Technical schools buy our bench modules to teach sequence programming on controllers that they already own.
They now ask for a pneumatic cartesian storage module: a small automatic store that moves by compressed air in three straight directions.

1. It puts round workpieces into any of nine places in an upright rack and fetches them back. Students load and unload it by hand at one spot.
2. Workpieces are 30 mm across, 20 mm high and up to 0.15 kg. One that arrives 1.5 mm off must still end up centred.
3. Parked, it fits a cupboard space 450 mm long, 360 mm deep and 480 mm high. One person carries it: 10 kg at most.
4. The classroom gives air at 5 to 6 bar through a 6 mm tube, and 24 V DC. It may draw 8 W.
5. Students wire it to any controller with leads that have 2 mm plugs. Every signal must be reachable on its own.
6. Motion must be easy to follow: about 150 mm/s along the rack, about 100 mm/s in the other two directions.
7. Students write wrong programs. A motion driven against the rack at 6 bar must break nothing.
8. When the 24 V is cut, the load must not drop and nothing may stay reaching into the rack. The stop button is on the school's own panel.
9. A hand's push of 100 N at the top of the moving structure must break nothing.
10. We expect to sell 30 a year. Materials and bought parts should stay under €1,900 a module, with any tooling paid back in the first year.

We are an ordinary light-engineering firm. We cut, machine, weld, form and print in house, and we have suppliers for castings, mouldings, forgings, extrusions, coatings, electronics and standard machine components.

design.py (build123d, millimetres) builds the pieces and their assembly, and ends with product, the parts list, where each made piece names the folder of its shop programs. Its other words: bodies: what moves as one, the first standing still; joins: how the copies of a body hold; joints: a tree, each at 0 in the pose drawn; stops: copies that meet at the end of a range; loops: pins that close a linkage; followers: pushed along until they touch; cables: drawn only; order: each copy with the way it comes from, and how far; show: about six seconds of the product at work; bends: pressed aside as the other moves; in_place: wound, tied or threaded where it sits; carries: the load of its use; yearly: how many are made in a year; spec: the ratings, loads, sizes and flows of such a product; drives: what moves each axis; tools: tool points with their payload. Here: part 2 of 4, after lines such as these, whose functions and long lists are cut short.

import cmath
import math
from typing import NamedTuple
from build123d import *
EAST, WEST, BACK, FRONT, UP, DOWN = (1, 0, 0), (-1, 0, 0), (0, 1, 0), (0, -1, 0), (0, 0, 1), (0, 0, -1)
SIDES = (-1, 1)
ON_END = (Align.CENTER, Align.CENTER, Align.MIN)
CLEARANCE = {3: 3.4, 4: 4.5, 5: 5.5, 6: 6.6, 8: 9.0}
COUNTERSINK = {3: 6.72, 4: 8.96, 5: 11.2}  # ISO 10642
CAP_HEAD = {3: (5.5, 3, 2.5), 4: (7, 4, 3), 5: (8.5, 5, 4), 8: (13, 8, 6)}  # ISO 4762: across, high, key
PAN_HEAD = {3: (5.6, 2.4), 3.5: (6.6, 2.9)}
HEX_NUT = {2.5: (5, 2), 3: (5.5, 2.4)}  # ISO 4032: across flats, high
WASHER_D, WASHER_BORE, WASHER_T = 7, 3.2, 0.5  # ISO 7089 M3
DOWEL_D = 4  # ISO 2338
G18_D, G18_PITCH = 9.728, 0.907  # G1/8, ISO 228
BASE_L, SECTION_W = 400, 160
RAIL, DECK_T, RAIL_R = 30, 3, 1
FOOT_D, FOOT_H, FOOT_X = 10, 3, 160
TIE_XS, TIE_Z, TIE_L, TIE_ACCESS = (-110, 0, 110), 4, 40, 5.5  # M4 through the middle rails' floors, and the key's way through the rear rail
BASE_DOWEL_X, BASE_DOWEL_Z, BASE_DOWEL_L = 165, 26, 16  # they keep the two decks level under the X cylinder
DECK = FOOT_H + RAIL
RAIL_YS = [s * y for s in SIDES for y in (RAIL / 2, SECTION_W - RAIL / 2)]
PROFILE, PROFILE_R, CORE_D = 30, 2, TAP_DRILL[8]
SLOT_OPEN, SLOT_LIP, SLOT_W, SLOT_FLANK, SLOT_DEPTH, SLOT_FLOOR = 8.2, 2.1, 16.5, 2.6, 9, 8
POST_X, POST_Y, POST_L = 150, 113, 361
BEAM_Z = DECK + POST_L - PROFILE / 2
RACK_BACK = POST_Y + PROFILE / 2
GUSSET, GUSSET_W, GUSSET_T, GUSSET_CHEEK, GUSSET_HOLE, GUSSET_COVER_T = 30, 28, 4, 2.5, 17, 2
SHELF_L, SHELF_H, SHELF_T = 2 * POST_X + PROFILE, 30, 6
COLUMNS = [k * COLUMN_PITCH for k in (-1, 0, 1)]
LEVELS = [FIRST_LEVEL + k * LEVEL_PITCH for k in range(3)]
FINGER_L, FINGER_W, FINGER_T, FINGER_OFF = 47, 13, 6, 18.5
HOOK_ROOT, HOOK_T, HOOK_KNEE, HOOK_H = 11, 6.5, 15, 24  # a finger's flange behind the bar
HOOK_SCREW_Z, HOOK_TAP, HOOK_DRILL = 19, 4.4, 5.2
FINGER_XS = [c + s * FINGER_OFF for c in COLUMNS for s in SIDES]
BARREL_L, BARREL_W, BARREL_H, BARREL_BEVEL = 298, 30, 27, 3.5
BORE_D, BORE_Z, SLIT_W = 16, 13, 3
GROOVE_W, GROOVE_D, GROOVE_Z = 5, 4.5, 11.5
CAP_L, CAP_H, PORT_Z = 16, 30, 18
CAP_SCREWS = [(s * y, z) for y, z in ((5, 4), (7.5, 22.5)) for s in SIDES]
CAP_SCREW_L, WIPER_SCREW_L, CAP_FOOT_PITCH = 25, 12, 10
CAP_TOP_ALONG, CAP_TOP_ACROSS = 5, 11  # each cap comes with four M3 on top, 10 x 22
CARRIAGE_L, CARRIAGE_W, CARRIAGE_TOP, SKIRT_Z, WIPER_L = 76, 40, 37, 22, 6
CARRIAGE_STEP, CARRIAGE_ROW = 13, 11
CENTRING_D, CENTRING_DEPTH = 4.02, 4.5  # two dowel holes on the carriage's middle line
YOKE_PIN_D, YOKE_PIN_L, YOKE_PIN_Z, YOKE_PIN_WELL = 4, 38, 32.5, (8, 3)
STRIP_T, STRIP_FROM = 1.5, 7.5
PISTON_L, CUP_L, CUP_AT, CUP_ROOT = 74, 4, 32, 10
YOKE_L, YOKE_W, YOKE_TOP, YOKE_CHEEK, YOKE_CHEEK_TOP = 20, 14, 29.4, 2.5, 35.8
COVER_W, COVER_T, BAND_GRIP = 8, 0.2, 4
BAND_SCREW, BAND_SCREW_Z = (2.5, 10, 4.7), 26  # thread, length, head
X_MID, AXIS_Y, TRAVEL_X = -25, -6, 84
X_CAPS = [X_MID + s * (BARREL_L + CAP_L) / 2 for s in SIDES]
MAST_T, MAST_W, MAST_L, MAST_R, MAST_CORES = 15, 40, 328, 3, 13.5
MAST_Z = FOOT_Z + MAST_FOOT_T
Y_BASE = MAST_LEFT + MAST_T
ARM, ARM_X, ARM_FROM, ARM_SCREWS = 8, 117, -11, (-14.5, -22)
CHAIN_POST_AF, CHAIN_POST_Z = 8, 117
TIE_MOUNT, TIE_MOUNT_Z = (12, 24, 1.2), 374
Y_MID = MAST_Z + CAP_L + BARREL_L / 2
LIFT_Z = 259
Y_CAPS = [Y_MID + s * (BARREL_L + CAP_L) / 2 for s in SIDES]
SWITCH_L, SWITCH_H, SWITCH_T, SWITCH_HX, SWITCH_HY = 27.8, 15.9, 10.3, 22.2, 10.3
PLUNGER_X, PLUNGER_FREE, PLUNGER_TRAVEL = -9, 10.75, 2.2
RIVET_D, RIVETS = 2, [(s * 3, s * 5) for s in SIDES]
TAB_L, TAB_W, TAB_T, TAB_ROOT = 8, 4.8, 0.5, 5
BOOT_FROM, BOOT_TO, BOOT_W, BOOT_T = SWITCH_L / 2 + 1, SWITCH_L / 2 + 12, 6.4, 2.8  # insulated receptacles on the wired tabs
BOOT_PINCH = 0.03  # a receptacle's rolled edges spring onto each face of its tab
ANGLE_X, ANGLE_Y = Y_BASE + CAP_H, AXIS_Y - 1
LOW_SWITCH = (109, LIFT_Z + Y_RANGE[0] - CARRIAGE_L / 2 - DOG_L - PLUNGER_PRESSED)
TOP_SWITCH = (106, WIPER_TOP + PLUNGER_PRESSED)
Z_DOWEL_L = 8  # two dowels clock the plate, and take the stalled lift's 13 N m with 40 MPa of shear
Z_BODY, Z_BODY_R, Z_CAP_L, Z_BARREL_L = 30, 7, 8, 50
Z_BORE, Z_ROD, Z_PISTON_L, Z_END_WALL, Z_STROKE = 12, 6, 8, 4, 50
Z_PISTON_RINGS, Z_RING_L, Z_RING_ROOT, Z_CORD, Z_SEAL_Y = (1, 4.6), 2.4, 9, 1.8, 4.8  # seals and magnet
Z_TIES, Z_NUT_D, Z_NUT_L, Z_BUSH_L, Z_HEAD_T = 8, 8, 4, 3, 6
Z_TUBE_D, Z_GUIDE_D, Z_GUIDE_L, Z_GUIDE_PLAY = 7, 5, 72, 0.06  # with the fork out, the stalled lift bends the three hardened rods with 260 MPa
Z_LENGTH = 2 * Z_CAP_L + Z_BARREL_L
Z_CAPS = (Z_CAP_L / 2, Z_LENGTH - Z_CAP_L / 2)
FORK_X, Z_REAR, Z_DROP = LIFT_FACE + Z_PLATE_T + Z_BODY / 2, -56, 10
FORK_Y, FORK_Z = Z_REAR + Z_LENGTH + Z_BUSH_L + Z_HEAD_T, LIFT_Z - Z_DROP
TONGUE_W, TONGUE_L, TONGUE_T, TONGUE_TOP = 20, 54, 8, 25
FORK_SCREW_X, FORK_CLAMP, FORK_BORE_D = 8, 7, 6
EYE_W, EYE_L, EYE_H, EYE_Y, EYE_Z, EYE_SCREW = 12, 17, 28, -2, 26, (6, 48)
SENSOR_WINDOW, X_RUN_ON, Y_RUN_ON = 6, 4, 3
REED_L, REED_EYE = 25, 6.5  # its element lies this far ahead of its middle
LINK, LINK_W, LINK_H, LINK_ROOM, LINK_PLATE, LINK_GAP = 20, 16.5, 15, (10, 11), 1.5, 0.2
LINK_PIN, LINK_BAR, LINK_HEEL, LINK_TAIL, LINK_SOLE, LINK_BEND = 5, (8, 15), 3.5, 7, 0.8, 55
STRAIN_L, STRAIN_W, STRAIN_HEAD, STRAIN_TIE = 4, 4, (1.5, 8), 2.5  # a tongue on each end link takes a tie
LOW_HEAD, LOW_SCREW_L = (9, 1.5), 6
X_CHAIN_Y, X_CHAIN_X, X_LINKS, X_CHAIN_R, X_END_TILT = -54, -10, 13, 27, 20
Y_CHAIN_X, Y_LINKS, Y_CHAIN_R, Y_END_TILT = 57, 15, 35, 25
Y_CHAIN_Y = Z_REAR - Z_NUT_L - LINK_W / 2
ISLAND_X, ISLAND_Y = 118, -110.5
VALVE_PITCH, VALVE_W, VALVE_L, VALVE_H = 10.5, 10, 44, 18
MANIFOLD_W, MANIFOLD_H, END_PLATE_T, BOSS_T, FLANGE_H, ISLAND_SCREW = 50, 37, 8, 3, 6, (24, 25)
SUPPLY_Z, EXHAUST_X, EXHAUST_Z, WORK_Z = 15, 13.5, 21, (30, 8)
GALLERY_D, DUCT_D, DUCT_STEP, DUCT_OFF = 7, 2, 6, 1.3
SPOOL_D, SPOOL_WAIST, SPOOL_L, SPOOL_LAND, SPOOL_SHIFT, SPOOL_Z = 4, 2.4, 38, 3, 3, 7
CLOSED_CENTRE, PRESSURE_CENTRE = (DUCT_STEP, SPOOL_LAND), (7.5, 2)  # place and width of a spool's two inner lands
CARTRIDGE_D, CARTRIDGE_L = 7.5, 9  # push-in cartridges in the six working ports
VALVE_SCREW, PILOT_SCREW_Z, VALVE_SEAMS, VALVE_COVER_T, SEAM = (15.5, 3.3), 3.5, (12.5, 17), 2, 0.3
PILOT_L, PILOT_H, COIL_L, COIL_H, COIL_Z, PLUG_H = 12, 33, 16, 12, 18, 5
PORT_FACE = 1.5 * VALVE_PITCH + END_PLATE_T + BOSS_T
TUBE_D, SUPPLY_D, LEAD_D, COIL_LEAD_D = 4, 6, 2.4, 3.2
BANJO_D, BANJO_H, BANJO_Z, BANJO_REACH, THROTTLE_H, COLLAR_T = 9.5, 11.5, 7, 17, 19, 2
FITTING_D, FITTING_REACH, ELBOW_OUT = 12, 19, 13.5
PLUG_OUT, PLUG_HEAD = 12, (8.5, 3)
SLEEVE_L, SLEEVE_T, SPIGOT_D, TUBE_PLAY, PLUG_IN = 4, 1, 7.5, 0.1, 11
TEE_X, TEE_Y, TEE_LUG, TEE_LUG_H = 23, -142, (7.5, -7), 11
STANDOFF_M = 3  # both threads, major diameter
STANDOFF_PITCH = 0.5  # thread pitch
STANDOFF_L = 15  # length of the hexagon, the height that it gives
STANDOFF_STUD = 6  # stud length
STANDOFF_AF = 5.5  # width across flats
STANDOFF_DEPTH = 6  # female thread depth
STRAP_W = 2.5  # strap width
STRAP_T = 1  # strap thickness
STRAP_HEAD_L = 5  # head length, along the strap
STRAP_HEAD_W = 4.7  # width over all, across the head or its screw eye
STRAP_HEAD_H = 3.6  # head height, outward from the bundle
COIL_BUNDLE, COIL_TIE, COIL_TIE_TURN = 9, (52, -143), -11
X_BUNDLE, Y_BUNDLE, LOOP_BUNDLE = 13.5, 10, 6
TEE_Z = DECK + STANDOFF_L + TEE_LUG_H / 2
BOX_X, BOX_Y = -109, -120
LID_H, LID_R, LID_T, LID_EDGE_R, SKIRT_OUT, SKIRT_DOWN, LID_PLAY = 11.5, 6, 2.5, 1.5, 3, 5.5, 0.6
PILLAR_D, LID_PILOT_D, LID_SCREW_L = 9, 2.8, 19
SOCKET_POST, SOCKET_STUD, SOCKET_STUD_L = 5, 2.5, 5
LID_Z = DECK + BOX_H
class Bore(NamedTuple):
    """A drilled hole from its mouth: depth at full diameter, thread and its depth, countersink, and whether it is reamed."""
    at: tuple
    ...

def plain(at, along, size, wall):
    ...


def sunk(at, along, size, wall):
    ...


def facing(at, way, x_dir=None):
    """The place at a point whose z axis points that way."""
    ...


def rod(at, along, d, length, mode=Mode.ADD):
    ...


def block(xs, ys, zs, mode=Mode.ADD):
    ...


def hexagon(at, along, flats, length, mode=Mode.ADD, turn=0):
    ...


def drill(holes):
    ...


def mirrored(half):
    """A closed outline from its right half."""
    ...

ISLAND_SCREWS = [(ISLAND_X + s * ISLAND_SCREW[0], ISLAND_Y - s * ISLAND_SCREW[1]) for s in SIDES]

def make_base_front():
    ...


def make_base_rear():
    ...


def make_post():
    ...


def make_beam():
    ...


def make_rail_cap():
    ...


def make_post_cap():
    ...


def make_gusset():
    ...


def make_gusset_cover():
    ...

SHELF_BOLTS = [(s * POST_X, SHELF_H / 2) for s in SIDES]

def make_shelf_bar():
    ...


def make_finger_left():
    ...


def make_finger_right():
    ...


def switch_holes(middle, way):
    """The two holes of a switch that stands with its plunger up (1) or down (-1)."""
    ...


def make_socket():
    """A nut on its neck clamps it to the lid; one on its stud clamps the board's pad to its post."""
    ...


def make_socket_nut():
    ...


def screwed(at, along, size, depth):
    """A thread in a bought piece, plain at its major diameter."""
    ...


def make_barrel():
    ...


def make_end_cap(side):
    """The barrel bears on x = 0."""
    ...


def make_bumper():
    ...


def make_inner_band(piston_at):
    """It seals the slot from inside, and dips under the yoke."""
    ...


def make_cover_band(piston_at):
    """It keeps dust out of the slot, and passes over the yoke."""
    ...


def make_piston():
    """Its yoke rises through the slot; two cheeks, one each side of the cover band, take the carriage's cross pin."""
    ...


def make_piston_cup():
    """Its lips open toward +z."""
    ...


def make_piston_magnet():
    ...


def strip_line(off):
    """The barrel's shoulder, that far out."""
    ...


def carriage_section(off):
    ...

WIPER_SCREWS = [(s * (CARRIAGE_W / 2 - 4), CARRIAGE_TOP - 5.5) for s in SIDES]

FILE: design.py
CARRIAGE_THREADS = [
    *[screwed((k * CARRIAGE_STEP, s * CARRIAGE_ROW, CARRIAGE_TOP), DOWN, 4, 8.5) for k in (-2, -1, 1, 2) for s in SIDES],
    *[screwed((s * (CARRIAGE_L / 2 - WIPER_L), y, z), (-s, 0, 0), 3, WIPER_SCREW_L - WIPER_L + 1) for s in SIDES for y, z in WIPER_SCREWS]]


def make_carriage():
    half = CARRIAGE_L / 2 - WIPER_L
    with BuildPart() as carriage:
        extrude(Plane.YZ * carriage_section(STRIP_T), half, both=True)
        block((-half, half), (-COVER_W / 2 - 0.5, COVER_W / 2 + 0.5), (BARREL_H, YOKE_TOP + 1), Mode.SUBTRACT)
        block((-YOKE_L / 2, YOKE_L / 2), (-YOKE_W / 2, YOKE_W / 2), (BARREL_H, YOKE_CHEEK_TOP), Mode.SUBTRACT)
        rod((0, -CARRIAGE_W / 2, YOKE_PIN_Z), BACK, YOKE_PIN_D, CARRIAGE_W, Mode.SUBTRACT)
        for s in SIDES:
            rod((0, s * CARRIAGE_W / 2, YOKE_PIN_Z), (0, -s, 0), *YOKE_PIN_WELL, Mode.SUBTRACT)
        drill(CARRIAGE_THREADS)
        drill([Bore((s * CARRIAGE_STEP, 0, CARRIAGE_TOP), DOWN, CENTRING_D, CENTRING_DEPTH) for s in SIDES])
        drill([Bore((k * 12, s * CARRIAGE_W / 2, SKIRT_Z + 2), (0, -s, 0), 2, 2) for k in SIDES for s in SIDES])
    return carriage.part


def make_slide_strip():
    with BuildPart() as strip:
        with BuildSketch(Plane.YZ):
            Polygon(*reversed(strip_line(0.04)), *strip_line(STRIP_T), align=None)
        extrude(amount=CARRIAGE_L / 2 - WIPER_L, both=True)
    return strip.part


def make_wiper():
    """The carriage bears on x = 0."""
    with BuildPart() as wiper:
        extrude(Plane.YZ * carriage_section(COVER_T + 0.1), WIPER_L, dir=EAST)
        drill([Bore((WIPER_L, y, z), WEST, 3, WIPER_L, sink=5.6) for y, z in WIPER_SCREWS])
    return wiper.part


# ---------------------------------------------------------------- guided cylinder (bought)

Z_CORNERS = [(sx * Z_TIES, sz * Z_TIES) for sx in SIDES for sz in SIDES]
Z_GUIDES = [(s * Z_TIES, s * Z_TIES) for s in SIDES]


def z_section(grooves, holes):
    with BuildSketch() as section:
        RectangleRounded(Z_BODY, Z_BODY, Z_BODY_R)
        with PolarLocations(Z_BODY / 2, grooves, start_angle=90):
            Rectangle(2 * GROOVE_D, GROOVE_W, mode=Mode.SUBTRACT)
        for place, d in holes:
            with Locations(place):
                Circle(d / 2, mode=Mode.SUBTRACT)
    return Plane.XZ * section.sketch


def make_z_barrel():
    with BuildPart() as barrel:
        extrude(z_section(4, [((0, 0), Z_BORE), *[(c, Z_TUBE_D) for c in Z_CORNERS]]), Z_BARREL_L, dir=BACK)
    return barrel.part


Z_CAP_THREADS = [screwed((Z_BODY / 2, Z_CAP_L / 2, 0), WEST, 5, 4.5), screwed((-Z_BODY / 2, Z_CAP_L / 2, 0), EAST, 4, 7)]


def make_z_cap(front):
    with BuildPart() as cap:
        extrude(z_section(2, [(c, Z_TUBE_D) for c in Z_CORNERS]), Z_CAP_L, dir=BACK)
        rod((0, Z_CAP_L - Z_END_WALL if front else Z_END_WALL, 0), FRONT if front else BACK, Z_BORE, Z_CAP_L, Mode.SUBTRACT)
        drill(Z_CAP_THREADS)
        rod((0, Z_CAP_L / 2, 0), EAST, 1.5, Z_BODY / 2, Mode.SUBTRACT)
        if front:
            rod((0, 0, 0), BACK, Z_ROD + 0.1, Z_CAP_L, Mode.SUBTRACT)
            rod((0, Z_SEAL_Y, 0), BACK, Z_RING_ROOT, Z_RING_L, Mode.SUBTRACT)
    return cap.part


Z_TUBE_THREAD = screwed((0, 0, Z_NUT_L), DOWN, 5, Z_NUT_L + 2)


def make_z_tie_tube():
    """Its bore carries a guide rod's tail."""
    with BuildPart() as tube:
        rod((0, 0, 0), UP, Z_NUT_D, Z_NUT_L)
        chamfer(tube.edges().group_by(Axis.Z)[-1], 0.4)
        rod((0, 0, 0), DOWN, Z_TUBE_D, Z_LENGTH - Z_END_WALL)
        rod((0, 0, Z_NUT_L - Z_TUBE_THREAD.depth), DOWN, Z_GUIDE_D + Z_GUIDE_PLAY, Z_LENGTH, Mode.SUBTRACT)
        drill([Z_TUBE_THREAD])
    return tube.part


def make_z_bush():
    with BuildPart() as bush:
        rod((0, 0, 0), UP, Z_NUT_D, Z_BUSH_L - 0.3)
        rod((0, 0, 0), DOWN, Z_TUBE_D, Z_END_WALL)
        rod((0, 0, Z_BUSH_L), DOWN, Z_GUIDE_D + Z_GUIDE_PLAY, Z_BUSH_L + Z_END_WALL, Mode.SUBTRACT)
    return bush.part


Z_HEAD_THREADS = [screwed((s * FORK_SCREW_X, 0, 0), FRONT, 3, Z_HEAD_T) for s in SIDES]


def make_z_head():
    """The front plate; the fork bears on y = 0."""
    with BuildPart() as head:
        extrude(z_section(1, [((0, 0), Z_ROD), *[(c, Z_GUIDE_D) for c in Z_GUIDES]]), Z_HEAD_T, dir=FRONT)
        drill(Z_HEAD_THREADS)
    return head.part


def make_ring(outer, inner, length):
    with BuildPart() as ring:
        rod((0, 0, 0), UP, outer, length)
        if inner:
            rod((0, 0, 0), UP, inner, length, Mode.SUBTRACT)
    return ring.part


def make_o_ring(middle_d):
    with BuildPart() as ring:
        with Locations((0, 0, Z_RING_L / 2)):
            Torus(middle_d / 2, Z_CORD / 2)
    return ring.part


def make_z_piston():
    with BuildPart() as piston:
        add(make_ring(Z_BORE - 0.1, Z_ROD, Z_PISTON_L))
        with Locations(*[(0, 0, z) for z in Z_PISTON_RINGS]):
            add(make_ring(Z_BORE, Z_RING_ROOT, Z_RING_L), mode=Mode.SUBTRACT)
    return piston.part


# ---------------------------------------------------------------- sensors and switches (bought)

def make_reed_sensor():
    """It lies on the groove's floor at z = 0; its lead leaves at -x."""
    with BuildPart() as sensor:
        Box(REED_L, GROOVE_W, GROOVE_D, align=ON_END)
        chamfer(sensor.edges().filter_by(Axis.X).group_by(Axis.Z)[-1], 0.5)
        rod((REED_L / 2 - 4, 0, GROOVE_D), DOWN, 3, 1, Mode.SUBTRACT)
        block((-8, -4), (-1, 1), (GROOVE_D - 0.4, GROOVE_D), Mode.SUBTRACT)
    return sensor.part


def make_fork_sensor():
    top = EYE_Z + EYE_H
    with BuildPart() as sensor:
        block((-EYE_W / 2, EYE_W / 2), (EYE_Y, EYE_Y + EYE_L), (EYE_Z, top))
        chamfer(sensor.edges().filter_by(Axis.X).group_by(Axis.Z)[-1].sort_by(Axis.Y)[0], 2)
        rod((-EYE_W / 2, *EYE_SCREW), EAST, 3.2, EYE_W, Mode.SUBTRACT)
        rod((0, EYE_Y, top - 8), BACK, 5.5, 1, Mode.SUBTRACT)  # range trimmer
        block((-4, 4), (EYE_Y + EYE_L - 0.5, EYE_Y + EYE_L), (EYE_Z + 3, top - 6), Mode.SUBTRACT)  # window
        for s in SIDES:
            rod((s * 2.5, EYE_SCREW[0], top), DOWN, 2, 0.5, Mode.SUBTRACT)  # lamps
    return sensor.part


COMMON_Y, OPEN_Y, CLOSED_Y = -SWITCH_H / 2 - 2, -2.5, 2.5
TAB_ZS = ((SWITCH_T - TAB_W) / 2, (SWITCH_T + TAB_W) / 2)


def make_switch_tab(common):
    """A 4.8 blade along x, at y = 0; the common one is cranked into the switch's underside."""
    with BuildPart() as tab:
        block((0 if common else SWITCH_L / 2 - TAB_ROOT, SWITCH_L / 2 + TAB_L), (-TAB_T / 2, TAB_T / 2), TAB_ZS)
        if common:
            block((0, TAB_T), (0, TAB_ROOT - SWITCH_H / 2 - COMMON_Y), TAB_ZS)
        rod((SWITCH_L / 2 + TAB_L - 3, -TAB_T, SWITCH_T / 2), BACK, 1.6, 2 * TAB_T, Mode.SUBTRACT)
    return tab.part


def make_tab_boot():
    with BuildPart() as boot:
        block((BOOT_FROM, BOOT_TO), (-BOOT_T / 2, BOOT_T / 2), ((SWITCH_T - BOOT_W) / 2, (SWITCH_T + BOOT_W) / 2))
        fillet(boot.edges().filter_by(Axis.X), 1)
        block((BOOT_FROM, SWITCH_L / 2 + TAB_L), (BOOT_PINCH - TAB_T / 2, TAB_T / 2 - BOOT_PINCH), TAB_ZS, Mode.SUBTRACT)
    return boot.part


def make_microswitch():
    with BuildPart() as switch:
        Box(SWITCH_L, SWITCH_H, SWITCH_T, align=ON_END)
        fillet(switch.edges().filter_by(Axis.Z), 2)
        for x, y in switch_holes((0, 0), 1):
            rod((x, y, 0), UP, 3.1, SWITCH_T, Mode.SUBTRACT)
        for x, y in RIVETS:
            rod((x, y, 0), UP, RIVET_D, SWITCH_T, Mode.SUBTRACT)
        rod((PLUNGER_X, SWITCH_H / 2, SWITCH_T / 2), FRONT, 3.4, SWITCH_H / 2 - PLUNGER_FREE + 6 + PLUNGER_TRAVEL, Mode.SUBTRACT)
        block((0, TAB_T), (-SWITCH_H / 2, TAB_ROOT - SWITCH_H / 2), TAB_ZS, Mode.SUBTRACT)
        for y in (OPEN_Y, CLOSED_Y):
            block((SWITCH_L / 2 - TAB_ROOT, SWITCH_L / 2), (y - TAB_T / 2, y + TAB_T / 2), TAB_ZS, Mode.SUBTRACT)
    return switch.part


def make_plunger():
    with BuildPart() as plunger:
        rod((PLUNGER_X, PLUNGER_FREE, SWITCH_T / 2), FRONT, 3.2, 6)
        fillet(plunger.edges().group_by(Axis.Y)[-1], 0.6)
    return plunger.part


# ---------------------------------------------------------------- valve island and fittings (bought)

VALVE_YS = [k * VALVE_PITCH for k in (-1, 0, 1)]  # lift, travel, reach
MANIFOLD_PORTS = [(-EXHAUST_X, EXHAUST_Z), (0, SUPPLY_Z), (EXHAUST_X, EXHAUST_Z)]
VALVE_DUCTS = [(k * DUCT_STEP, -DUCT_OFF if k % 2 else DUCT_OFF) for k in range(-2, 3)]
VALVE_SCREWS = [(s * VALVE_SCREW[0], -s * VALVE_SCREW[1]) for s in SIDES]


def make_manifold():
    side, bases = MANIFOLD_W / 2, 1.5 * VALVE_PITCH
    with BuildPart() as manifold:
        block((-side, side), (-bases, bases), (0, MANIFOLD_H))
        for s in SIDES:
            block((-side - 0.5, side + 0.5), (s * bases, s * (bases + END_PLATE_T)), (0, MANIFOLD_H - 1))
        plates = manifold.edges().filter_by_position(Axis.Z, MANIFOLD_H - 1, MANIFOLD_H - 1).filter_by(Axis.X).group_by(Axis.Y)
        chamfer(plates[0] + plates[-1], 1)
        with BuildSketch():
            with Locations(*[(0, s * (bases + ISLAND_SCREW[1] + 6) / 2) for s in SIDES]):
                RectangleRounded(MANIFOLD_W + 6, ISLAND_SCREW[1] + 2 - bases, 3)
        extrude(amount=FLANGE_H)
        for s in SIDES:
            for k in SIDES:
                block((k * (side - 0.5), k * side), (s * VALVE_PITCH / 2 - 0.2, s * VALVE_PITCH / 2 + 0.2), (0, MANIFOLD_H), Mode.SUBTRACT)
        with BuildSketch(Plane.XZ.offset(bases + END_PLATE_T)):
            with Locations((0, FLANGE_H)):
                RectangleRounded(MANIFOLD_W - 8, EXHAUST_Z + 3, 4, align=(Align.CENTER, Align.MIN))
        extrude(amount=BOSS_T)
        for x, y in ISLAND_SCREWS:
            rod((x - ISLAND_X, y - ISLAND_Y, 0), UP, CLEARANCE[3], FLANGE_H, Mode.SUBTRACT)
            rod((x - ISLAND_X, y - ISLAND_Y, FLANGE_H), UP, 7, MANIFOLD_H, Mode.SUBTRACT)
        for x, z in MANIFOLD_PORTS:
            rod((x, -PORT_FACE, z), BACK, G18_D, 7, Mode.SUBTRACT)
            rod((x, -PORT_FACE, z), BACK, GALLERY_D, PORT_FACE + bases, Mode.SUBTRACT)
        for y in VALVE_YS:
            for (x, off), z in zip(VALVE_DUCTS, (EXHAUST_Z, WORK_Z[0], SUPPLY_Z, WORK_Z[1], EXHAUST_Z)):
                rod((x, y + off, z), UP, DUCT_D, MANIFOLD_H, Mode.SUBTRACT)
            for x, z in zip((-DUCT_STEP, DUCT_STEP), WORK_Z):
                rod((-side, y - DUCT_OFF, z), EAST, DUCT_D + 0.4, side + x + DUCT_D, Mode.SUBTRACT)
                rod((-side, y, z), EAST, CARTRIDGE_D, CARTRIDGE_L + 1, Mode.SUBTRACT)
            for x, off in VALVE_SCREWS:
                rod((x, y + off, MANIFOLD_H), DOWN, 1.6, 4, Mode.SUBTRACT)
    return manifold.part


def make_port_cartridge():
    """Its mouth lies on z = 0; the seal and the toothed ring inside it are left out"""
    with BuildPart() as cartridge:
        rod((0, 0, 0), DOWN, CARTRIDGE_D, CARTRIDGE_L)
        rod((0, 0, 0), DOWN, TUBE_D + TUBE_PLAY, CARTRIDGE_L, Mode.SUBTRACT)
        rod((0, 0, 0), DOWN, TUBE_D + 2 * SLEEVE_T, SLEEVE_L, Mode.SUBTRACT)
    return cartridge.part


def make_valve_body():
    with BuildPart() as valve:
        Box(VALVE_L, VALVE_W, VALVE_H, align=ON_END)
        chamfer(valve.edges().filter_by(Axis.X).group_by(Axis.Z)[-1], 0.4)
        rod((-VALVE_L / 2, 0, SPOOL_Z), EAST, SPOOL_D + 0.06, VALVE_L, Mode.SUBTRACT)
        for x, y in VALVE_DUCTS:
            rod((x, y, 0), UP, DUCT_D, SPOOL_Z, Mode.SUBTRACT)
        for x, y in VALVE_SCREWS:
            rod((x, y, 0), UP, 1.6, VALVE_H, Mode.SUBTRACT)
        cover = VALVE_H - VALVE_COVER_T
        for s in SIDES:
            rod((s * VALVE_L / 2, 0, PILOT_SCREW_Z), (-s, 0, 0), 1.6, 4, Mode.SUBTRACT)
            skin = (s * (VALVE_W / 2 - SEAM), s * VALVE_W / 2)
            block((-VALVE_L / 2, VALVE_L / 2), skin, (cover - SEAM, cover), Mode.SUBTRACT)
            for x in (k * x for x in VALVE_SEAMS for k in SIDES):
                block((x - SEAM, x + SEAM), skin, (0, cover), Mode.SUBTRACT)
    return valve.part


def make_spool(lands):
    with BuildPart() as spool:
        rod((-SPOOL_L / 2, 0, 0), EAST, SPOOL_WAIST, SPOOL_L)
        for x, land in (lands, ((SPOOL_L - SPOOL_LAND) / 2, SPOOL_LAND)):
            for s in SIDES:
                rod((s * x - land / 2, 0, 0), EAST, SPOOL_D, land)
    return spool.part


def make_valve_screw(grip):
    with BuildPart() as screw:
        rod((0, 0, 0), UP, 3.2, 1.2)
        fillet(screw.edges().group_by(Axis.Z)[-1], 0.6)
        rod((0, 0, 0), DOWN, 1.6, grip + 3)
    return screw.part


def make_pilot_head(height):
    """The valve body bears on x = 0."""
    with BuildPart() as head:
        block((0, PILOT_L), (-VALVE_W / 2, VALVE_W / 2), (0, height))
        fillet(head.edges().filter_by(Axis.Y).group_by(Axis.Z)[0].sort_by(Axis.X)[-1], 3)
        rod((0, 0, SPOOL_Z), EAST, SPOOL_WAIST, PILOT_L / 2, Mode.SUBTRACT)
        rod((0, 0, PILOT_SCREW_Z), EAST, 1.6, PILOT_L, Mode.SUBTRACT)
        if height > VALVE_H:
            rod((PILOT_L / 2, 0, SPOOL_Z), UP, 1, COIL_Z + COIL_H / 2 - SPOOL_Z, Mode.SUBTRACT)
            rod((PILOT_L, 0, COIL_Z + COIL_H / 2), WEST, 1.5, PILOT_L / 2 + 1, Mode.SUBTRACT)
    return head.part


def make_pilot_cover():
    with BuildPart() as cover:
        block((0, PILOT_L), (-VALVE_W / 2, VALVE_W / 2), (PILOT_H, PILOT_H + 1))
        for s in SIDES:
            rod((PILOT_L / 2 - 1, s * 3.5, PILOT_H + 1), UP, 2.6, 0.8)
        rod((PILOT_L - 4, 0, PILOT_H), UP, 3.6, 1, Mode.SUBTRACT)
    return cover.part


def make_coil_case():
    with BuildPart() as case:
        block((PILOT_L, PILOT_L + COIL_L), (-VALVE_W / 2, VALVE_W / 2), (COIL_Z, COIL_Z + COIL_H))
        rod((PILOT_L, 0, COIL_Z + COIL_H / 2), EAST, 8, COIL_L - 2, Mode.SUBTRACT)
    return case.part


PLUG_X = PILOT_L + COIL_L - 3


def make_coil_plug():
    base = COIL_Z + COIL_H
    with BuildPart() as plug:
        block((PILOT_L + 0.5, PILOT_L + COIL_L), (-VALVE_W / 2, VALVE_W / 2), (base, base + PLUG_H - 2))
        block((PLUG_X - 2.5, PLUG_X + 2.5), (-3.5, 3.5), (base, base + PLUG_H))
        rod((PILOT_L + 5, 0, base), UP, 3, PLUG_H - 1)  # lamp
    return plug.part


def make_throttle_screw():
    with BuildPart() as screw:
        rod((0, 0, -4), UP, 5, BANJO_H + 4)
        hexagon((0, 0, BANJO_H), UP, 8, 3.5)
        rod((0, 0, BANJO_H), UP, 6, THROTTLE_H - BANJO_H)
        chamfer(screw.edges().group_by(Axis.Z)[-1], 0.5)
        rod((0, 0, THROTTLE_H), DOWN, 3.5, 2, Mode.SUBTRACT)  # the needle's recess
        rod((0, 0, -4), UP, 2, BANJO_Z + 5, Mode.SUBTRACT)
        rod((0, 0, BANJO_Z), EAST, 1.5, 3, Mode.SUBTRACT)
    return screw.part


def tube_socket(at, way, d, reach, tube):
    """A push-in branch from a fitting's middle."""
    start = Vector(at) + Vector(way) * 0.42 * reach
    rod(at, way, d - 2.5, reach)
    rod(start, way, d, 0.58 * reach)
    rod(start, way, tube + TUBE_PLAY, reach, Mode.SUBTRACT)
    rod(Vector(at) + Vector(way) * (reach - SLEEVE_L), way, tube + 2 * SLEEVE_T, SLEEVE_L, Mode.SUBTRACT)


def make_throttle_body():
    middle = (0, 0, BANJO_Z)
    with BuildPart() as body:
        rod((0, 0, 0), UP, BANJO_D, BANJO_H)
        tube_socket(middle, EAST, BANJO_D - 0.5, BANJO_REACH, TUBE_D)
        rod((0, 0, 0), UP, 5, BANJO_H, Mode.SUBTRACT)
        rod(middle, EAST, 2.5, BANJO_REACH, Mode.SUBTRACT)
    return body.part


def make_collar(d, tube):
    with BuildPart() as collar:
        add(make_ring(d, tube + TUBE_PLAY, COLLAR_T))
        fillet(collar.faces().sort_by(Axis.Z)[-1].outer_wire().edges(), 0.6)
        with Locations((0, 0, -SLEEVE_L)):
            add(make_ring(tube + 2 * SLEEVE_T, tube + TUBE_PLAY, SLEEVE_L))
    return collar.part


def make_elbow_stem():
    with BuildPart() as stem:
        rod((0, 0, 0), DOWN, G18_D, 6)
        hexagon((0, 0, 0), UP, FITTING_D, 6)
        rod((0, 0, 6), UP, SPIGOT_D, SLEEVE_L)
        rod((0, 0, -6), UP, 4.5, 12 + SLEEVE_L, Mode.SUBTRACT)
    return stem.part


def make_elbow_body():
    middle = (0, 0, ELBOW_OUT)
    with BuildPart() as body:
        rod((0, 0, 6), UP, FITTING_D - 1, ELBOW_OUT - 1)
        fillet(body.edges().group_by(Axis.Z)[-1], 4)
        tube_socket(middle, EAST, FITTING_D, FITTING_REACH, SUPPLY_D)
        rod((0, 0, 6), UP, SPIGOT_D, SLEEVE_L, Mode.SUBTRACT)
        rod((0, 0, 6), UP, 4.5, ELBOW_OUT - 3.5, Mode.SUBTRACT)
        rod(middle, EAST, 4, FITTING_REACH, Mode.SUBTRACT)
    return body.part


def make_silencer():
    with BuildPart() as silencer:
        rod((0, 0, 0), UP, 11.5, 6)
        fillet(silencer.edges().group_by(Axis.Z)[-1], 1)
        hexagon((0, 0, 0), UP, 13, 4)
        rod((0, 0, 0), DOWN, G18_D, 6)
        rod((0, 0, 6), DOWN, 8, 0.8, Mode.SUBTRACT)  # the sintered disc lies sunk
        rod((0, 0, -6), UP, 6, 9.5, Mode.SUBTRACT)
    return silencer.part


TEE_WAYS = (WEST, EAST, FRONT)


def make_tee():
    with BuildPart() as tee:
        for s in SIDES:
            rod((s * TEE_LUG[0], TEE_LUG[1], -TEE_LUG_H / 2), UP, 6.5, TEE_LUG_H)
        for way in TEE_WAYS:
            tube_socket((0, 0, 0), way, FITTING_D, FITTING_REACH, SUPPLY_D)
        rod((-FITTING_REACH, 0, 0), EAST, 4.5, 2 * FITTING_REACH, Mode.SUBTRACT)
        rod((0, 0, 0), FRONT, 4, FITTING_REACH, Mode.SUBTRACT)
        for s in SIDES:
            rod((s * TEE_LUG[0], TEE_LUG[1], -TEE_LUG_H), UP, 3.2, 2 * TEE_LUG_H, Mode.SUBTRACT)
    return tee.part


def make_tee_plug():
    """It blanks the branch to the next module; the tee's mouth lies on z = 0."""
    with BuildPart() as plug:
        rod((0, 0, PLUG_OUT), DOWN, *PLUG_HEAD)
        fillet(plug.edges(), 0.8)
        rod((0, 0, PLUG_OUT), DOWN, SUPPLY_D + TUBE_PLAY, PLUG_OUT + PLUG_IN)
    return plug.part


# ---------------------------------------------------------------- drag chains (bought)

def link_half(outer, heel=LINK_HEEL):
    """Both cheeks of one end of a link: the outer ones with eyes at the origin, the inner ones with pins a pitch on."""
    high, wide = LINK_H / 2, LINK_W / 2 if outer else LINK_ROOM[0] / 2 + LINK_PLATE
    with BuildPart(mode=Mode.PRIVATE) as cheeks:
        with BuildSketch(Plane.XZ.offset(wide), Plane.XZ.offset(LINK_PLATE - wide)):
            if outer:
                Polygon((-heel, -high), (LINK - LINK_HEEL - LINK_GAP, -high), (LINK - LINK_HEEL - LINK_GAP, 0), (LINK - high, high), (0, high), (-heel, 0), align=None)
                Circle(high)
                Circle(LINK_PIN / 2 + 0.1, mode=Mode.SUBTRACT)
                with Locations((LINK, 0)):
                    Circle(high + LINK_GAP, mode=Mode.SUBTRACT)
            else:
                Polygon((LINK_BAR[0], -high), (LINK, -high), (LINK, high), (LINK_BAR[0], high), align=None)
                with Locations((LINK, 0)):
                    Circle(high)
        extrude(amount=-LINK_PLATE)
        if not outer:
            for s in SIDES:
                rod((LINK, s * wide, 0), (0, s, 0), LINK_PIN, LINK_W / 2 - wide)
    return cheeks.part


def link_frame(walls, bars):
    """Full side walls and the two cross bars, each over a stretch of the link."""
    inside, high = LINK_ROOM[0] / 2, LINK_H / 2
    for s in SIDES:
        block(walls, (s * inside, s * LINK_W / 2), (-high, high))
        block(bars, (-inside, inside), (s * LINK_ROOM[1] / 2, s * high))


def side_fixing(x, side, hole, access):
    """A screw hole in one wall of an end link, and the driver's way through the other."""
    drill([hole._replace(at=(x, side * LINK_ROOM[0] / 2, 0), along=(0, side, 0))])
    rod((x, 0, 0), (0, -side, 0), access, LINK_W, Mode.SUBTRACT)


def strain_tongue(root, tail, side):
    """It runs from a cross bar on that side past the link's tail; its head keeps the tie on."""
    neck, levels = tail + math.copysign(STRAIN_L, tail - root), (side * LINK_ROOM[1] / 2, side * (LINK_ROOM[1] / 2 + LINK_PLATE))
    block((root, neck), (-STRAIN_W / 2, STRAIN_W / 2), levels)
    block((neck, neck + math.copysign(STRAIN_HEAD[0], tail - root)), (-STRAIN_HEAD[1] / 2, STRAIN_HEAD[1] / 2), levels)


LINK_WALL = (LINK_W - LINK_ROOM[0]) / 2
LINK_JOIN = LINK - LINK_H / 2 - 0.5


def make_chain_link():
    with BuildPart() as link:
        add(link_half(True))
        add(link_half(False))
        link_frame((LINK_BAR[0], LINK_JOIN), LINK_BAR)
    return link.part


def make_chain_start():
    with BuildPart() as link:
        add(link_half(False))
        link_frame((-LINK_TAIL, LINK_JOIN), LINK_BAR)
        block((-LINK_TAIL, LINK_BAR[0]), (-LINK_ROOM[0] / 2, LINK_ROOM[0] / 2), (-LINK_H / 2 - LINK_SOLE, -LINK_ROOM[1] / 2))
        fillet(link.edges().filter_by(Axis.Y).group_by(Axis.X)[0].group_by(Axis.Z)[-1], LINK_TAIL - 1)
        strain_tongue(0, -LINK_TAIL, -1)
        drill([sunk((0, 0, -LINK_ROOM[1] / 2), DOWN, 3, LINK_WALL)])
        side_fixing(0, -1, sunk((), (), 3, LINK_WALL), 7)
    return link.part


def make_chain_end(standing):
    """The standing chain's end is clamped, and its heel keeps the arch up; the lying chain's has none, so its last link pivots both ways."""
    with BuildPart() as link:
        add(link_half(True, LINK_HEEL if standing else 0))
        link_frame((LINK_BAR[0], LINK + LINK_TAIL), LINK_BAR)
        fillet(link.edges().filter_by(Axis.Y).group_by(Axis.X)[-1], LINK_TAIL - 1)
        strain_tongue(LINK_BAR[1], LINK + LINK_TAIL, 1)
        if standing:
            side_fixing(LINK, -1, plain((), (), 5, LINK_WALL), LOW_HEAD[0] + 0.4)
            rod((LINK, 0, 0), FRONT, LOW_HEAD[0] + 0.4, LINK_ROOM[0] / 2 + LOW_HEAD[1], Mode.SUBTRACT)
        else:
            side_fixing(LINK, 1, sunk((), (), 3, LINK_WALL), 7)
    return link.part


def make_low_screw():
    with BuildPart() as screw:
        rod((0, 0, 0), DOWN, 5, LOW_SCREW_L)
        rod((0, 0, 0), UP, *LOW_HEAD)
        hexagon((0, 0, LOW_HEAD[1]), DOWN, 3, 2, Mode.SUBTRACT)
    return screw.part


# ---------------------------------------------------------------- standard parts

def make_cap_screw(size, length):
    across, high, key = CAP_HEAD[size]
    with BuildPart() as screw:
        rod((0, 0, 0), UP, across, high)
        chamfer(screw.edges().group_by(Axis.Z)[-1], high / 10)
        rod((0, 0, 0), DOWN, size, length)
        hexagon((0, 0, high), DOWN, key, 0.55 * high, Mode.SUBTRACT)
    return screw.part


def make_sunk_screw(size, length, across=None):
    across = across or COUNTERSINK[size]
    with BuildPart() as screw:
        with BuildSketch(Plane.XZ):
            Polygon((0, 0), (0, -length), (size / 2, -length), (size / 2, (size - across) / 2), (across / 2, 0), align=None)
        revolve(axis=Axis.Z)
        hexagon((0, 0, 0), DOWN, int(size) / 2 + 0.5, 0.44 * size, Mode.SUBTRACT)
    return screw.part


def make_pan_screw(size, length, pointed=False):
    across, high = PAN_HEAD[size]
    point = 0.8 * size if pointed else 0.1 * size
    with BuildPart() as screw:
        with BuildSketch(Plane.XZ) as half:
            Polygon((0, high), (0, -length), (size / 2 - min(point, 0.4 * size), -length), (size / 2, point - length), (size / 2, 0), (across / 2, 0), (across / 2, high), align=None)
            fillet(half.vertices().group_by(Axis.Y)[-1].sort_by(Axis.X)[-1], high / 2)
        revolve(axis=Axis.Z)
        with Locations(*[Location((0, 0, high), (0, 0, turn)) for turn in (0, 90)]):
            Box(across / 2, size / 5, high, mode=Mode.SUBTRACT)
    return screw.part


def make_dowel(length):
    with BuildPart() as dowel:
        rod((0, 0, 0), UP, DOWEL_D, length)
        chamfer(dowel.edges().filter_by(GeomType.CIRCLE), DOWEL_D / 10)
    return dowel.part


def make_nut(size):
    with BuildPart() as nut:
        hexagon((0, 0, 0), UP, *HEX_NUT[size])
        rod((0, 0, 0), UP, size, HEX_NUT[size][1], Mode.SUBTRACT)
    return nut.part


HAMMER_L, HAMMER_W, HAMMER_T, HAMMER_BEVEL, HAMMER_NECK = 16, 7.8, 4.2, 1.8, 1.6


def make_hammer_nut():
    """The slot runs along x, and its lips bear on z = 0."""
    with BuildPart() as nut:
        with BuildSketch(Plane.YZ):
            Polygon(*mirrored([(HAMMER_L / 2 - HAMMER_BEVEL, -HAMMER_T), (HAMMER_L / 2, HAMMER_BEVEL - HAMMER_T), (HAMMER_L / 2, 0)]), align=None)
        extrude(amount=HAMMER_W / 2, both=True)
        with BuildSketch() as plan:
            Rectangle(HAMMER_W, HAMMER_L)
            fillet([v for v in plan.vertices() if v.X * v.Y > 0], HAMMER_W * 0.45)
        extrude(amount=-HAMMER_T, mode=Mode.INTERSECT)
        with BuildSketch() as neck:
            Rectangle(HAMMER_W, HAMMER_W)
            fillet([v for v in neck.vertices() if v.X * v.Y > 0], HAMMER_W * 0.45)
        extrude(amount=HAMMER_NECK)
        Cylinder(2.5, 4 * HAMMER_T, mode=Mode.SUBTRACT)
    return nut.part

def make_standoff():
    up, down = (Align.CENTER, Align.CENTER, Align.MIN), (Align.CENTER, Align.CENTER, Align.MAX)
    with BuildPart() as standoff:
        Cylinder(0.59 * STANDOFF_AF, STANDOFF_L, align=up)
        chamfer(standoff.edges().filter_by(GeomType.CIRCLE), 0.08 * STANDOFF_AF)  # turned ends, which cut the hexagon's corners
        with BuildSketch():
            RegularPolygon(STANDOFF_AF / 2, 6, major_radius=False, rotation=30)
        extrude(amount=STANDOFF_L, mode=Mode.INTERSECT)
        with Locations((0, 0, STANDOFF_L)):
            Cylinder(STANDOFF_M / 2, STANDOFF_DEPTH, align=down, mode=Mode.SUBTRACT)  # female thread, at its major diameter
        Cylinder(STANDOFF_M / 2 - 0.65 * STANDOFF_PITCH, 1.5 * STANDOFF_PITCH, align=down)  # undercut
        with Locations((0, 0, -1.5 * STANDOFF_PITCH)):
            Cylinder(STANDOFF_M / 2, STANDOFF_STUD - 1.5 * STANDOFF_PITCH, align=down)  # stud
        chamfer(standoff.edges().group_by(Axis.Z)[0], 0.6 * STANDOFF_PITCH)
    return standoff.part


def make_foot():
    with BuildPart() as foot:
        Cone(0.42 * FOOT_D, FOOT_D / 2, FOOT_H, align=(Align.CENTER, Align.CENTER, Align.MAX))
    return foot.part


def make_tie_mount():
    """An adhesive pad with a strap over the lead, which runs along y."""
    with BuildPart() as mount:
        Box(*TIE_MOUNT, align=ON_END)
        block((-3.5, 3.5), (-2, 2), (TIE_MOUNT[2], 7))
        rod((0, -2, 4), BACK, LEAD_D + 0.8, 4, Mode.SUBTRACT)
    return mount.part


def make_cable_tie(bundle):
    r = bundle / 2
    with BuildPart() as tie:
        with Locations((-r - STRAP_T / 2, 0, -r - STRAP_HEAD_H / 2)):
            Box(STRAP_HEAD_L, STRAP_HEAD_W, STRAP_HEAD_H)
            fillet(tie.edges().filter_by(Axis.Z), STRAP_HEAD_L / 5)
            fillet(tie.faces().sort_by(Axis.Z)[0].edges(), STRAP_T / 3)
            Box(STRAP_T * 2, STRAP_W + 0.6, STRAP_HEAD_H, mode=Mode.SUBTRACT)  # the slot for the tail
            Box(STRAP_T, STRAP_W, STRAP_HEAD_H)  # the tail, cut flush
        with BuildSketch(Plane.XZ):  # the strap leaves the head sideways and comes back down into it
            Circle(r + STRAP_T)
            with Locations((-(r + STRAP_T) / 2, -(r + STRAP_T) / 2)):
                Rectangle(r + STRAP_T, r + STRAP_T)
            Circle(r, mode=Mode.SUBTRACT)
            with Locations((-r / 2, -r / 2)):
                Rectangle(r, r, mode=Mode.SUBTRACT)
        extrude(amount=STRAP_W / 2, both=True)
    return tie.part


# ---------------------------------------------------------------- places

def tie_place(at, way, head=UP):
    """For a tie round strands that run that way."""
    return facing(at, way, Vector(head).cross(Vector(way))) * Rot(90, 0, 0)


X_AXIS = Pos(X_MID, AXIS_Y, DECK)
X_SLIDE = Pos(TRAVEL_X, AXIS_Y, DECK)
Y_AXIS = facing((Y_BASE, AXIS_Y, Y_MID), EAST, UP)
Y_SLIDE = facing((Y_BASE, AXIS_Y, LIFT_Z), EAST, UP)
Z_AXIS = Pos(FORK_X, Z_REAR, FORK_Z)
FORK = Pos(FORK_X, FORK_Y, FORK_Z)
ISLAND = Pos(ISLAND_X, ISLAND_Y, DECK)
BOX = Pos(BOX_X, BOX_Y, DECK)
LID_TOP = Pos(BOX_X, BOX_Y, LID_Z + LID_H)
TEE = Pos(TEE_X, TEE_Y, TEE_Z)
TIE_MOUNT_PLACE = facing((Y_BASE - TIE_MOUNT[0] / 2, AXIS_Y - MAST_W / 2, TIE_MOUNT_Z), FRONT, EAST)
COIL_TIE_PLACE = Pos(*COIL_TIE, DECK + COIL_BUNDLE / 2 + STRAP_T) * Rot(0, 0, COIL_TIE_TURN - 90) * Rot(0, 180, 0)
TUBE_TIE_PLACE = tie_place((-21, -84, 59), (-0.3, 1, 0.15))
LEAD_TIE_PLACE = tie_place((22, -40, 38), (-1, 0.3, 0.2))
LOOP_TIE_PLACE = tie_place((85, -69, 230), (-0.6, 0, -1), FRONT)
ENDS = [Rot(0, 0, 180), Rot(0, 0, 0)]
CAP_ENDS = [end * Pos(BARREL_L / 2, 0, 0) for end in ENDS]
WIPER_ENDS = [end * Pos(CARRIAGE_L / 2 - WIPER_L, 0, 0) for end in ENDS]
CAP_SCREW_PLACES = [end * facing((CAP_L, y, z), EAST) for end in CAP_ENDS for y, z in CAP_SCREWS]
WIPER_SCREW_PLACES = [end * facing((WIPER_L, y, z), EAST) for end in WIPER_ENDS for y, z in WIPER_SCREWS]
BAND_SCREW_PLACES = [end * facing((CAP_L, 0, BAND_SCREW_Z), EAST) for end in CAP_ENDS]
BUMPER_PLACES = [end * facing((0, 0, BORE_Z), WEST) for end in CAP_ENDS]
CUP_PLACES = [end * facing((CUP_AT, 0, BORE_Z), EAST) for end in ENDS]
MAGNET_PLACE = Pos(0, 0, BORE_Z - BORE_D / 2 + 1)
YOKE_PIN_PLACE = facing((0, -YOKE_PIN_L / 2, YOKE_PIN_Z), BACK)
GUSSETS = [Pos(s * POST_X, RACK_BACK, DECK) for s in SIDES]
SLOT_NUT_ZS = [DECK + GUSSET_HOLE] + [z + SHELF_H / 2 for z in LEVELS]
VALVES = [ISLAND * Pos(0, y, MANIFOLD_H) for y in VALVE_YS]
VALVE_ENDS = [valve * end * Pos(VALVE_L / 2, 0, 0) for end in reversed(ENDS) for valve in VALVES]
PILOTS, SPRING_END = VALVE_ENDS[:5], VALVE_ENDS[5]
SPOOLS = [valve * Pos(x, 0, SPOOL_Z) for valve, x in zip(VALVES, (0, 0, SPOOL_SHIFT))]  # as their springs hold them
WORK_PORTS = [ISLAND * facing((-MANIFOLD_W / 2, y, z), WEST) for y in VALVE_YS for z in WORK_Z]
COIL_AXIS = facing((PILOT_L, 0, COIL_Z + COIL_H / 2), EAST)
ELBOW = ISLAND * facing((0, -PORT_FACE, SUPPLY_Z), FRONT, WEST)
X_SWITCH_SCREWS = [Vector(x + CAP_TOP_ALONG, AXIS_Y + s * CAP_TOP_ACROSS, DECK + CAP_H + SWITCH_T) for s, x in zip(SIDES, X_CAPS)]
SWITCHES = [  # each X switch has one screw, and is set by swinging it about that
    facing(X_SWITCH_SCREWS[0] - (SWITCH_HY / 2, -SWITCH_HX / 2, SWITCH_T), UP, FRONT),
    facing(X_SWITCH_SCREWS[1] - (SWITCH_HY / 2, SWITCH_HX / 2, 0), DOWN, FRONT),
    facing((LOW_SWITCH[0], ANGLE_Y + SWITCH_T, LOW_SWITCH[1]), FRONT, EAST),
    facing((TOP_SWITCH[0], ANGLE_Y, TOP_SWITCH[1]), BACK, EAST)]
SWITCH_SCREWS = [
    *[Pos(seat_at) * Pos(0, 0, WASHER_T) for seat_at in X_SWITCH_SCREWS],
    *[facing((x, ANGLE_Y + SWITCH_T, z), BACK) for x, z in switch_holes(LOW_SWITCH, 1) + switch_holes(TOP_SWITCH, -1)]]
PLUNGERS_IN = [0, TRAVEL_X + CARRIAGE_L / 2 + PLUNGER_FREE - SWITCHES[1].position.X, 0, 0]  # the mast stands on its home switch

# Where the carriages stand when the fork is level with a place; a magnetic sensor sits at each, and at both ends of the reach
X_STOPS = [x - FORK_X for x in COLUMNS]
Y_STOPS = [z + FINGER_T - FORK_Z - TONGUE_TOP for z in LEVELS]
CYLINDER_FRONT = AXIS_Y - BARREL_W / 2
Z_MAGNET_IN = Z_END_WALL + Z_PISTON_RINGS[1] + Z_RING_L / 2
REEDS = [element * Pos(-REED_EYE, 0, 0) for element in (
    *[facing((TRAVEL_X + x + X_RUN_ON - SENSOR_WINDOW, CYLINDER_FRONT + GROOVE_D, DECK + GROOVE_Z), FRONT, WEST) for x in X_STOPS],
    *[facing((Y_BASE + GROOVE_Z, CYLINDER_FRONT + GROOVE_D, LIFT_Z + y), FRONT, UP) for y in Y_STOPS],
    Z_AXIS * facing((0, Z_MAGNET_IN + Z_STROKE, Z_BODY / 2 - GROOVE_D), UP, BACK),
    # "Fork in" answers over the last 3 of the return, where the tongue is 4 clear of the fingers
    Z_AXIS * facing((0, Z_MAGNET_IN - SENSOR_WINDOW / 2, GROOVE_D - Z_BODY / 2), DOWN, FRONT))]


def throttle_place(at, out, level, angle):
    """On a port that faces out, with its branch turned up from level by an angle."""
    return facing(at, out, Vector(level) * math.cos(math.radians(angle)) + Vector(UP) * math.sin(math.radians(angle)))


THROTTLES = [
    *[throttle_place((x, CYLINDER_FRONT, DECK + PORT_Z), FRONT, (-s, 0, 0), -15) for s, x in zip(SIDES, X_CAPS)],
    *[throttle_place((Y_BASE + PORT_Z, CYLINDER_FRONT, z), FRONT, WEST, angle) for z, angle in zip(Y_CAPS, (62, 45))],
    *[throttle_place((FORK_X + Z_BODY / 2, Z_REAR + y, FORK_Z), EAST, FRONT, angle) for y, angle in zip(Z_CAPS, (85, -15))]]
THROTTLE_MOUTH = facing((BANJO_REACH, 0, BANJO_Z), EAST)
ELBOW_MOUTH = ELBOW * facing((FITTING_REACH, 0, ELBOW_OUT), EAST)
TEE_MOUTHS = [TEE * facing(Vector(way) * FITTING_REACH, way) for way in TEE_WAYS]


def chain_headings(links, reach, radius, turn=None):
    """Each link's heading in degrees, for a chain that runs straight, curls at that radius and runs straight on to reach (along + inward j).
    Where its whole turn is given, the radius gives way instead."""
    step = 2 * math.asin(LINK / 2 / radius)

    def headings(start, free):
        bend, most = (free, math.radians(turn)) if turn else (step, free)
        return [min(max((k - start) * bend, 0), most) for k in range(links)]

    def miss(start, free):
        return sum(cmath.rect(LINK, a) for a in headings(start, free)) - reach

    start, free = (links - 1 - math.pi / step + reach.real / LINK) / 2, step if turn else math.pi
    for _ in range(20):
        error = miss(start, free)
        by_start, by_free = (miss(start + 1e-6, free) - error) / 1e-6, (miss(start, free + 1e-6) - error) / 1e-6
        area = (by_start.conjugate() * by_free).imag
        start -= (error.conjugate() * by_free).imag / area
        free -= (by_start.conjugate() * error).imag / area
    return [math.degrees(a) for a in headings(start, free)]


X_CHAIN_START = Pos(X_CHAIN_X, X_CHAIN_Y, DECK + LINK_SOLE + LINK_H / 2)
X_CHAIN_END = Pos(ARM_X, X_CHAIN_Y, MAST_Z + ARM / 2) * Rot(0, -180 - X_END_TILT, 0) * Pos(-LINK, 0, 0)
Y_CHAIN_START = facing((Y_CHAIN_X, Y_CHAIN_Y, CHAIN_POST_Z), EAST, UP)
Y_CHAIN_END = facing((FORK_X - Z_TIES, Y_CHAIN_Y, FORK_Z + Z_TIES), EAST, UP) * Rot(0, -180 - Y_END_TILT, 0) * Pos(-LINK, 0, 0)
START_TIE, END_TIE = -LINK_TAIL - STRAIN_TIE, LINK + LINK_TAIL + STRAIN_TIE


def strain_ties(start, end, bundle):
    """Round the bundle and the tongue of each end link."""
    middle = LINK_ROOM[1] / 2 + LINK_PLATE - math.sqrt(bundle ** 2 - STRAIN_W ** 2) / 2
    return [start * tie_place((START_TIE, 0, -middle), EAST), end * tie_place((END_TIE, 0, middle), EAST, DOWN)]


def x_chain(x):
    span = X_CHAIN_END.position - X_CHAIN_START.position
    return chain_headings(X_LINKS, complex(span.X + x - LINK, span.Z), X_CHAIN_R)


def y_chain(y):
    span = Y_CHAIN_END.position - Y_CHAIN_START.position
    return chain_headings(Y_LINKS, complex(span.Z + y - LINK, span.X), Y_CHAIN_R, 180 + Y_END_TILT)


def bends(headings):
    return [b - a for a, b in zip([0] + headings, headings)]


def link_places(start, headings):
    places = [start]
    for bend in bends(headings):
        places.append(places[-1] * Pos(LINK, 0, 0) * Rot(0, -bend, 0))
    return places[1:]


X_LINK_PLACES = link_places(X_CHAIN_START, x_chain(0))
Y_LINK_PLACES = link_places(Y_CHAIN_START, y_chain(0))

if __name__ == "__main__":
    post, shelf_bar, finger_left, finger_right = make_post(), make_shelf_bar(), make_finger_left(), make_finger_right()
    rail_cap, post_cap, gusset, gusset_cover, foot = make_rail_cap(), make_post_cap(), make_gusset(), make_gusset_cover(), make_foot()
    barrel, cap_a, cap_b, piston, cup, magnet = make_barrel(), make_end_cap(1), make_end_cap(-1), make_piston(), make_piston_cup(), make_piston_magnet()
    carriage, strip, wiper, bumper = make_carriage(), make_slide_strip(), make_wiper(), make_bumper()
    end_screw, wiper_screw = make_sunk_screw(3, CAP_SCREW_L, 5.6), make_sunk_screw(3, WIPER_SCREW_L, 5.6)
    yoke_pin, boot, rivet, washer = make_ring(YOKE_PIN_D, 0, YOKE_PIN_L), make_tab_boot(), make_ring(RIVET_D, 0, SWITCH_T), make_ring(WASHER_D, WASHER_BORE, WASHER_T)
    tie_tube, bush, guide_rod = make_z_tie_tube(), make_z_bush(), make_ring(Z_GUIDE_D, 0, Z_GUIDE_L)
    switch, plunger, reed, socket, link, chain_start = make_microswitch(), make_plunger(), make_reed_sensor(), make_socket(), make_chain_link(), make_chain_start()
    common_tab, contact_tab, band_screw = make_switch_tab(True), make_switch_tab(False), make_sunk_screw(*BAND_SCREW)
    valve, spool, pilot, pilot_cover = make_valve_body(), make_spool(CLOSED_CENTRE), make_pilot_head(PILOT_H), make_pilot_cover()
    valve_screw, pilot_screw, cartridge = make_valve_screw(VALVE_H), make_valve_screw(PILOT_L), make_port_cartridge()
    coil_case, coil_plug, winding, armature, button = make_coil_case(), make_coil_plug(), make_ring(8, 3, COIL_L - 2), make_ring(3, 0, COIL_L - 2), make_ring(3.6, 0, 1.3)
    throttle_screw, throttle_body, silencer = make_throttle_screw(), make_throttle_body(), make_silencer()
    small_collar, large_collar = make_collar(BANJO_D - 0.5, TUBE_D), make_collar(FITTING_D, SUPPLY_D)
    hammer_nut, standoff, socket_nut, board_nut = make_hammer_nut(), make_standoff(), make_socket_nut(), make_nut(SOCKET_STUD)
    base_dowel, z_dowel, x_chain_tie, y_chain_tie = make_dowel(BASE_DOWEL_L), make_dowel(Z_DOWEL_L), make_cable_tie(X_BUNDLE), make_cable_tie(Y_BUNDLE)
    m3x8, m3x12, m3x16, m4x12 = make_cap_screw(3, 8), make_cap_screw(3, 12), make_cap_screw(3, 16), make_cap_screw(4, 12)
    tie_bolt, m5x12, m8x20, m8x40 = make_cap_screw(4, TIE_L), make_cap_screw(5, 12), make_cap_screw(8, 20), make_cap_screw(8, 40)
    sunk_m3x8, sunk_m3x12, sunk_m4x10, sunk_m4x16, sunk_m4x35, sunk_m5x25 = (make_sunk_screw(*size) for size in ((3, 8), (3, 12), (4, 10), (4, 16), (4, 35), (5, 25)))
    pan_m3x6, pan_m3x10, pan_m3x16 = make_pan_screw(3, 6), make_pan_screw(3, 10), make_pan_screw(3, 16)
    lid_screw = make_pan_screw(3.5, LID_SCREW_L, True)
    assembly = Compound(children=[
        Pos(0, -SECTION_W / 2, FOOT_H) * make_base_front(),  # Base front-1
        Pos(0, SECTION_W / 2, FOOT_H) * make_base_rear(),  # Base rear-1
        *[facing((s * BASE_DOWEL_X, -BASE_DOWEL_L / 2, FOOT_H + BASE_DOWEL_Z), BACK) * base_dowel for s in SIDES],  # Base dowel
        *[facing((x, RAIL, FOOT_H + TIE_Z), BACK) * tie_bolt for x in TIE_XS],  # Tie bolt
        *[facing((s * BASE_L / 2, y, DECK - RAIL / 2), (s, 0, 0), BACK) * rail_cap for s in SIDES for y in RAIL_YS],  # Rail cap
        *[Pos(s * FOOT_X, y, FOOT_H) * foot for s in SIDES for y in RAIL_YS],  # Foot
        *[facing((s * POST_X, POST_Y, DECK), UP, (s, 0, 0)) * post for s in SIDES],  # Post
        *[facing((s * POST_X, POST_Y, DECK - DECK_T), DOWN) * m8x20 for s in SIDES],  # Post screw
        Pos(0, POST_Y, BEAM_Z) * make_beam(),  # Beam-1
        *[facing((s * (POST_X + PROFILE / 2 - SLOT_DEPTH), POST_Y, BEAM_Z), (s, 0, 0)) * m8x40 for s in SIDES],  # Beam screw
        *[Pos(s * POST_X, POST_Y, DECK + POST_L) * post_cap for s in SIDES],  # Post cap
        *[facing((s * POST_X, RACK_BACK - SLOT_LIP, z), BACK, UP) * hammer_nut for z in SLOT_NUT_ZS for s in SIDES],  # Hammer nut
        *[place * gusset for place in GUSSETS],  # Gusset
        *[place * Pos(0, GUSSET_HOLE, GUSSET_T) * m5x12 for place in GUSSETS],  # Gusset screw
        *[place * facing((0, GUSSET_T, GUSSET_HOLE), BACK) * m5x12 for place in GUSSETS],  # Gusset screw
        *[place * facing((0, (GUSSET + GUSSET_T) / 2, (GUSSET + GUSSET_T) / 2), (0, 1, 1), EAST) * gusset_cover for place in GUSSETS],  # Gusset cover
        *[Pos(0, RACK_BACK, z) * shelf_bar for z in LEVELS],  # Shelf bar
        *[facing((x, RACK_BACK + SHELF_T, z + up), BACK) * m5x12 for z in LEVELS for x, up in SHELF_BOLTS],  # Shelf screw
        *[Pos(x - FINGER_OFF, RACK_BACK, z) * finger_left for z in LEVELS for x in COLUMNS],  # Finger left
        *[Pos(x + FINGER_OFF, RACK_BACK, z) * finger_right for z in LEVELS for x in COLUMNS],  # Finger right
        *[facing((x, RACK_BACK + SHELF_T + HOOK_T, z + HOOK_SCREW_Z), BACK) * pan_m3x10 for z in LEVELS for x in FINGER_XS],  # Finger screw
        X_AXIS * barrel,  # X barrel-1
        X_AXIS * CAP_ENDS[0] * cap_a,  # X cap left-1
        X_AXIS * CAP_ENDS[1] * cap_b,  # X cap right-1
        *[X_AXIS * place * end_screw for place in CAP_SCREW_PLACES],  # X cap screw
        *[X_AXIS * place * band_screw for place in BAND_SCREW_PLACES],  # X band screw
        *[X_AXIS * place * bumper for place in BUMPER_PLACES],  # X bumper
        X_AXIS * make_inner_band(TRAVEL_X - X_MID),  # X sealing band-1
        X_AXIS * make_cover_band(TRAVEL_X - X_MID),  # X cover band-1
        X_SLIDE * piston,  # X piston-1
        *[X_SLIDE * place * cup for place in CUP_PLACES],  # X piston cup
        X_SLIDE * MAGNET_PLACE * magnet,  # X magnet-1
        X_SLIDE * carriage,  # X carriage-1
        X_SLIDE * YOKE_PIN_PLACE * yoke_pin,  # X yoke pin-1
        *[X_SLIDE * end * strip for end in ENDS],  # X slide strip
        *[X_SLIDE * place * wiper for place in WIPER_ENDS],  # X wiper
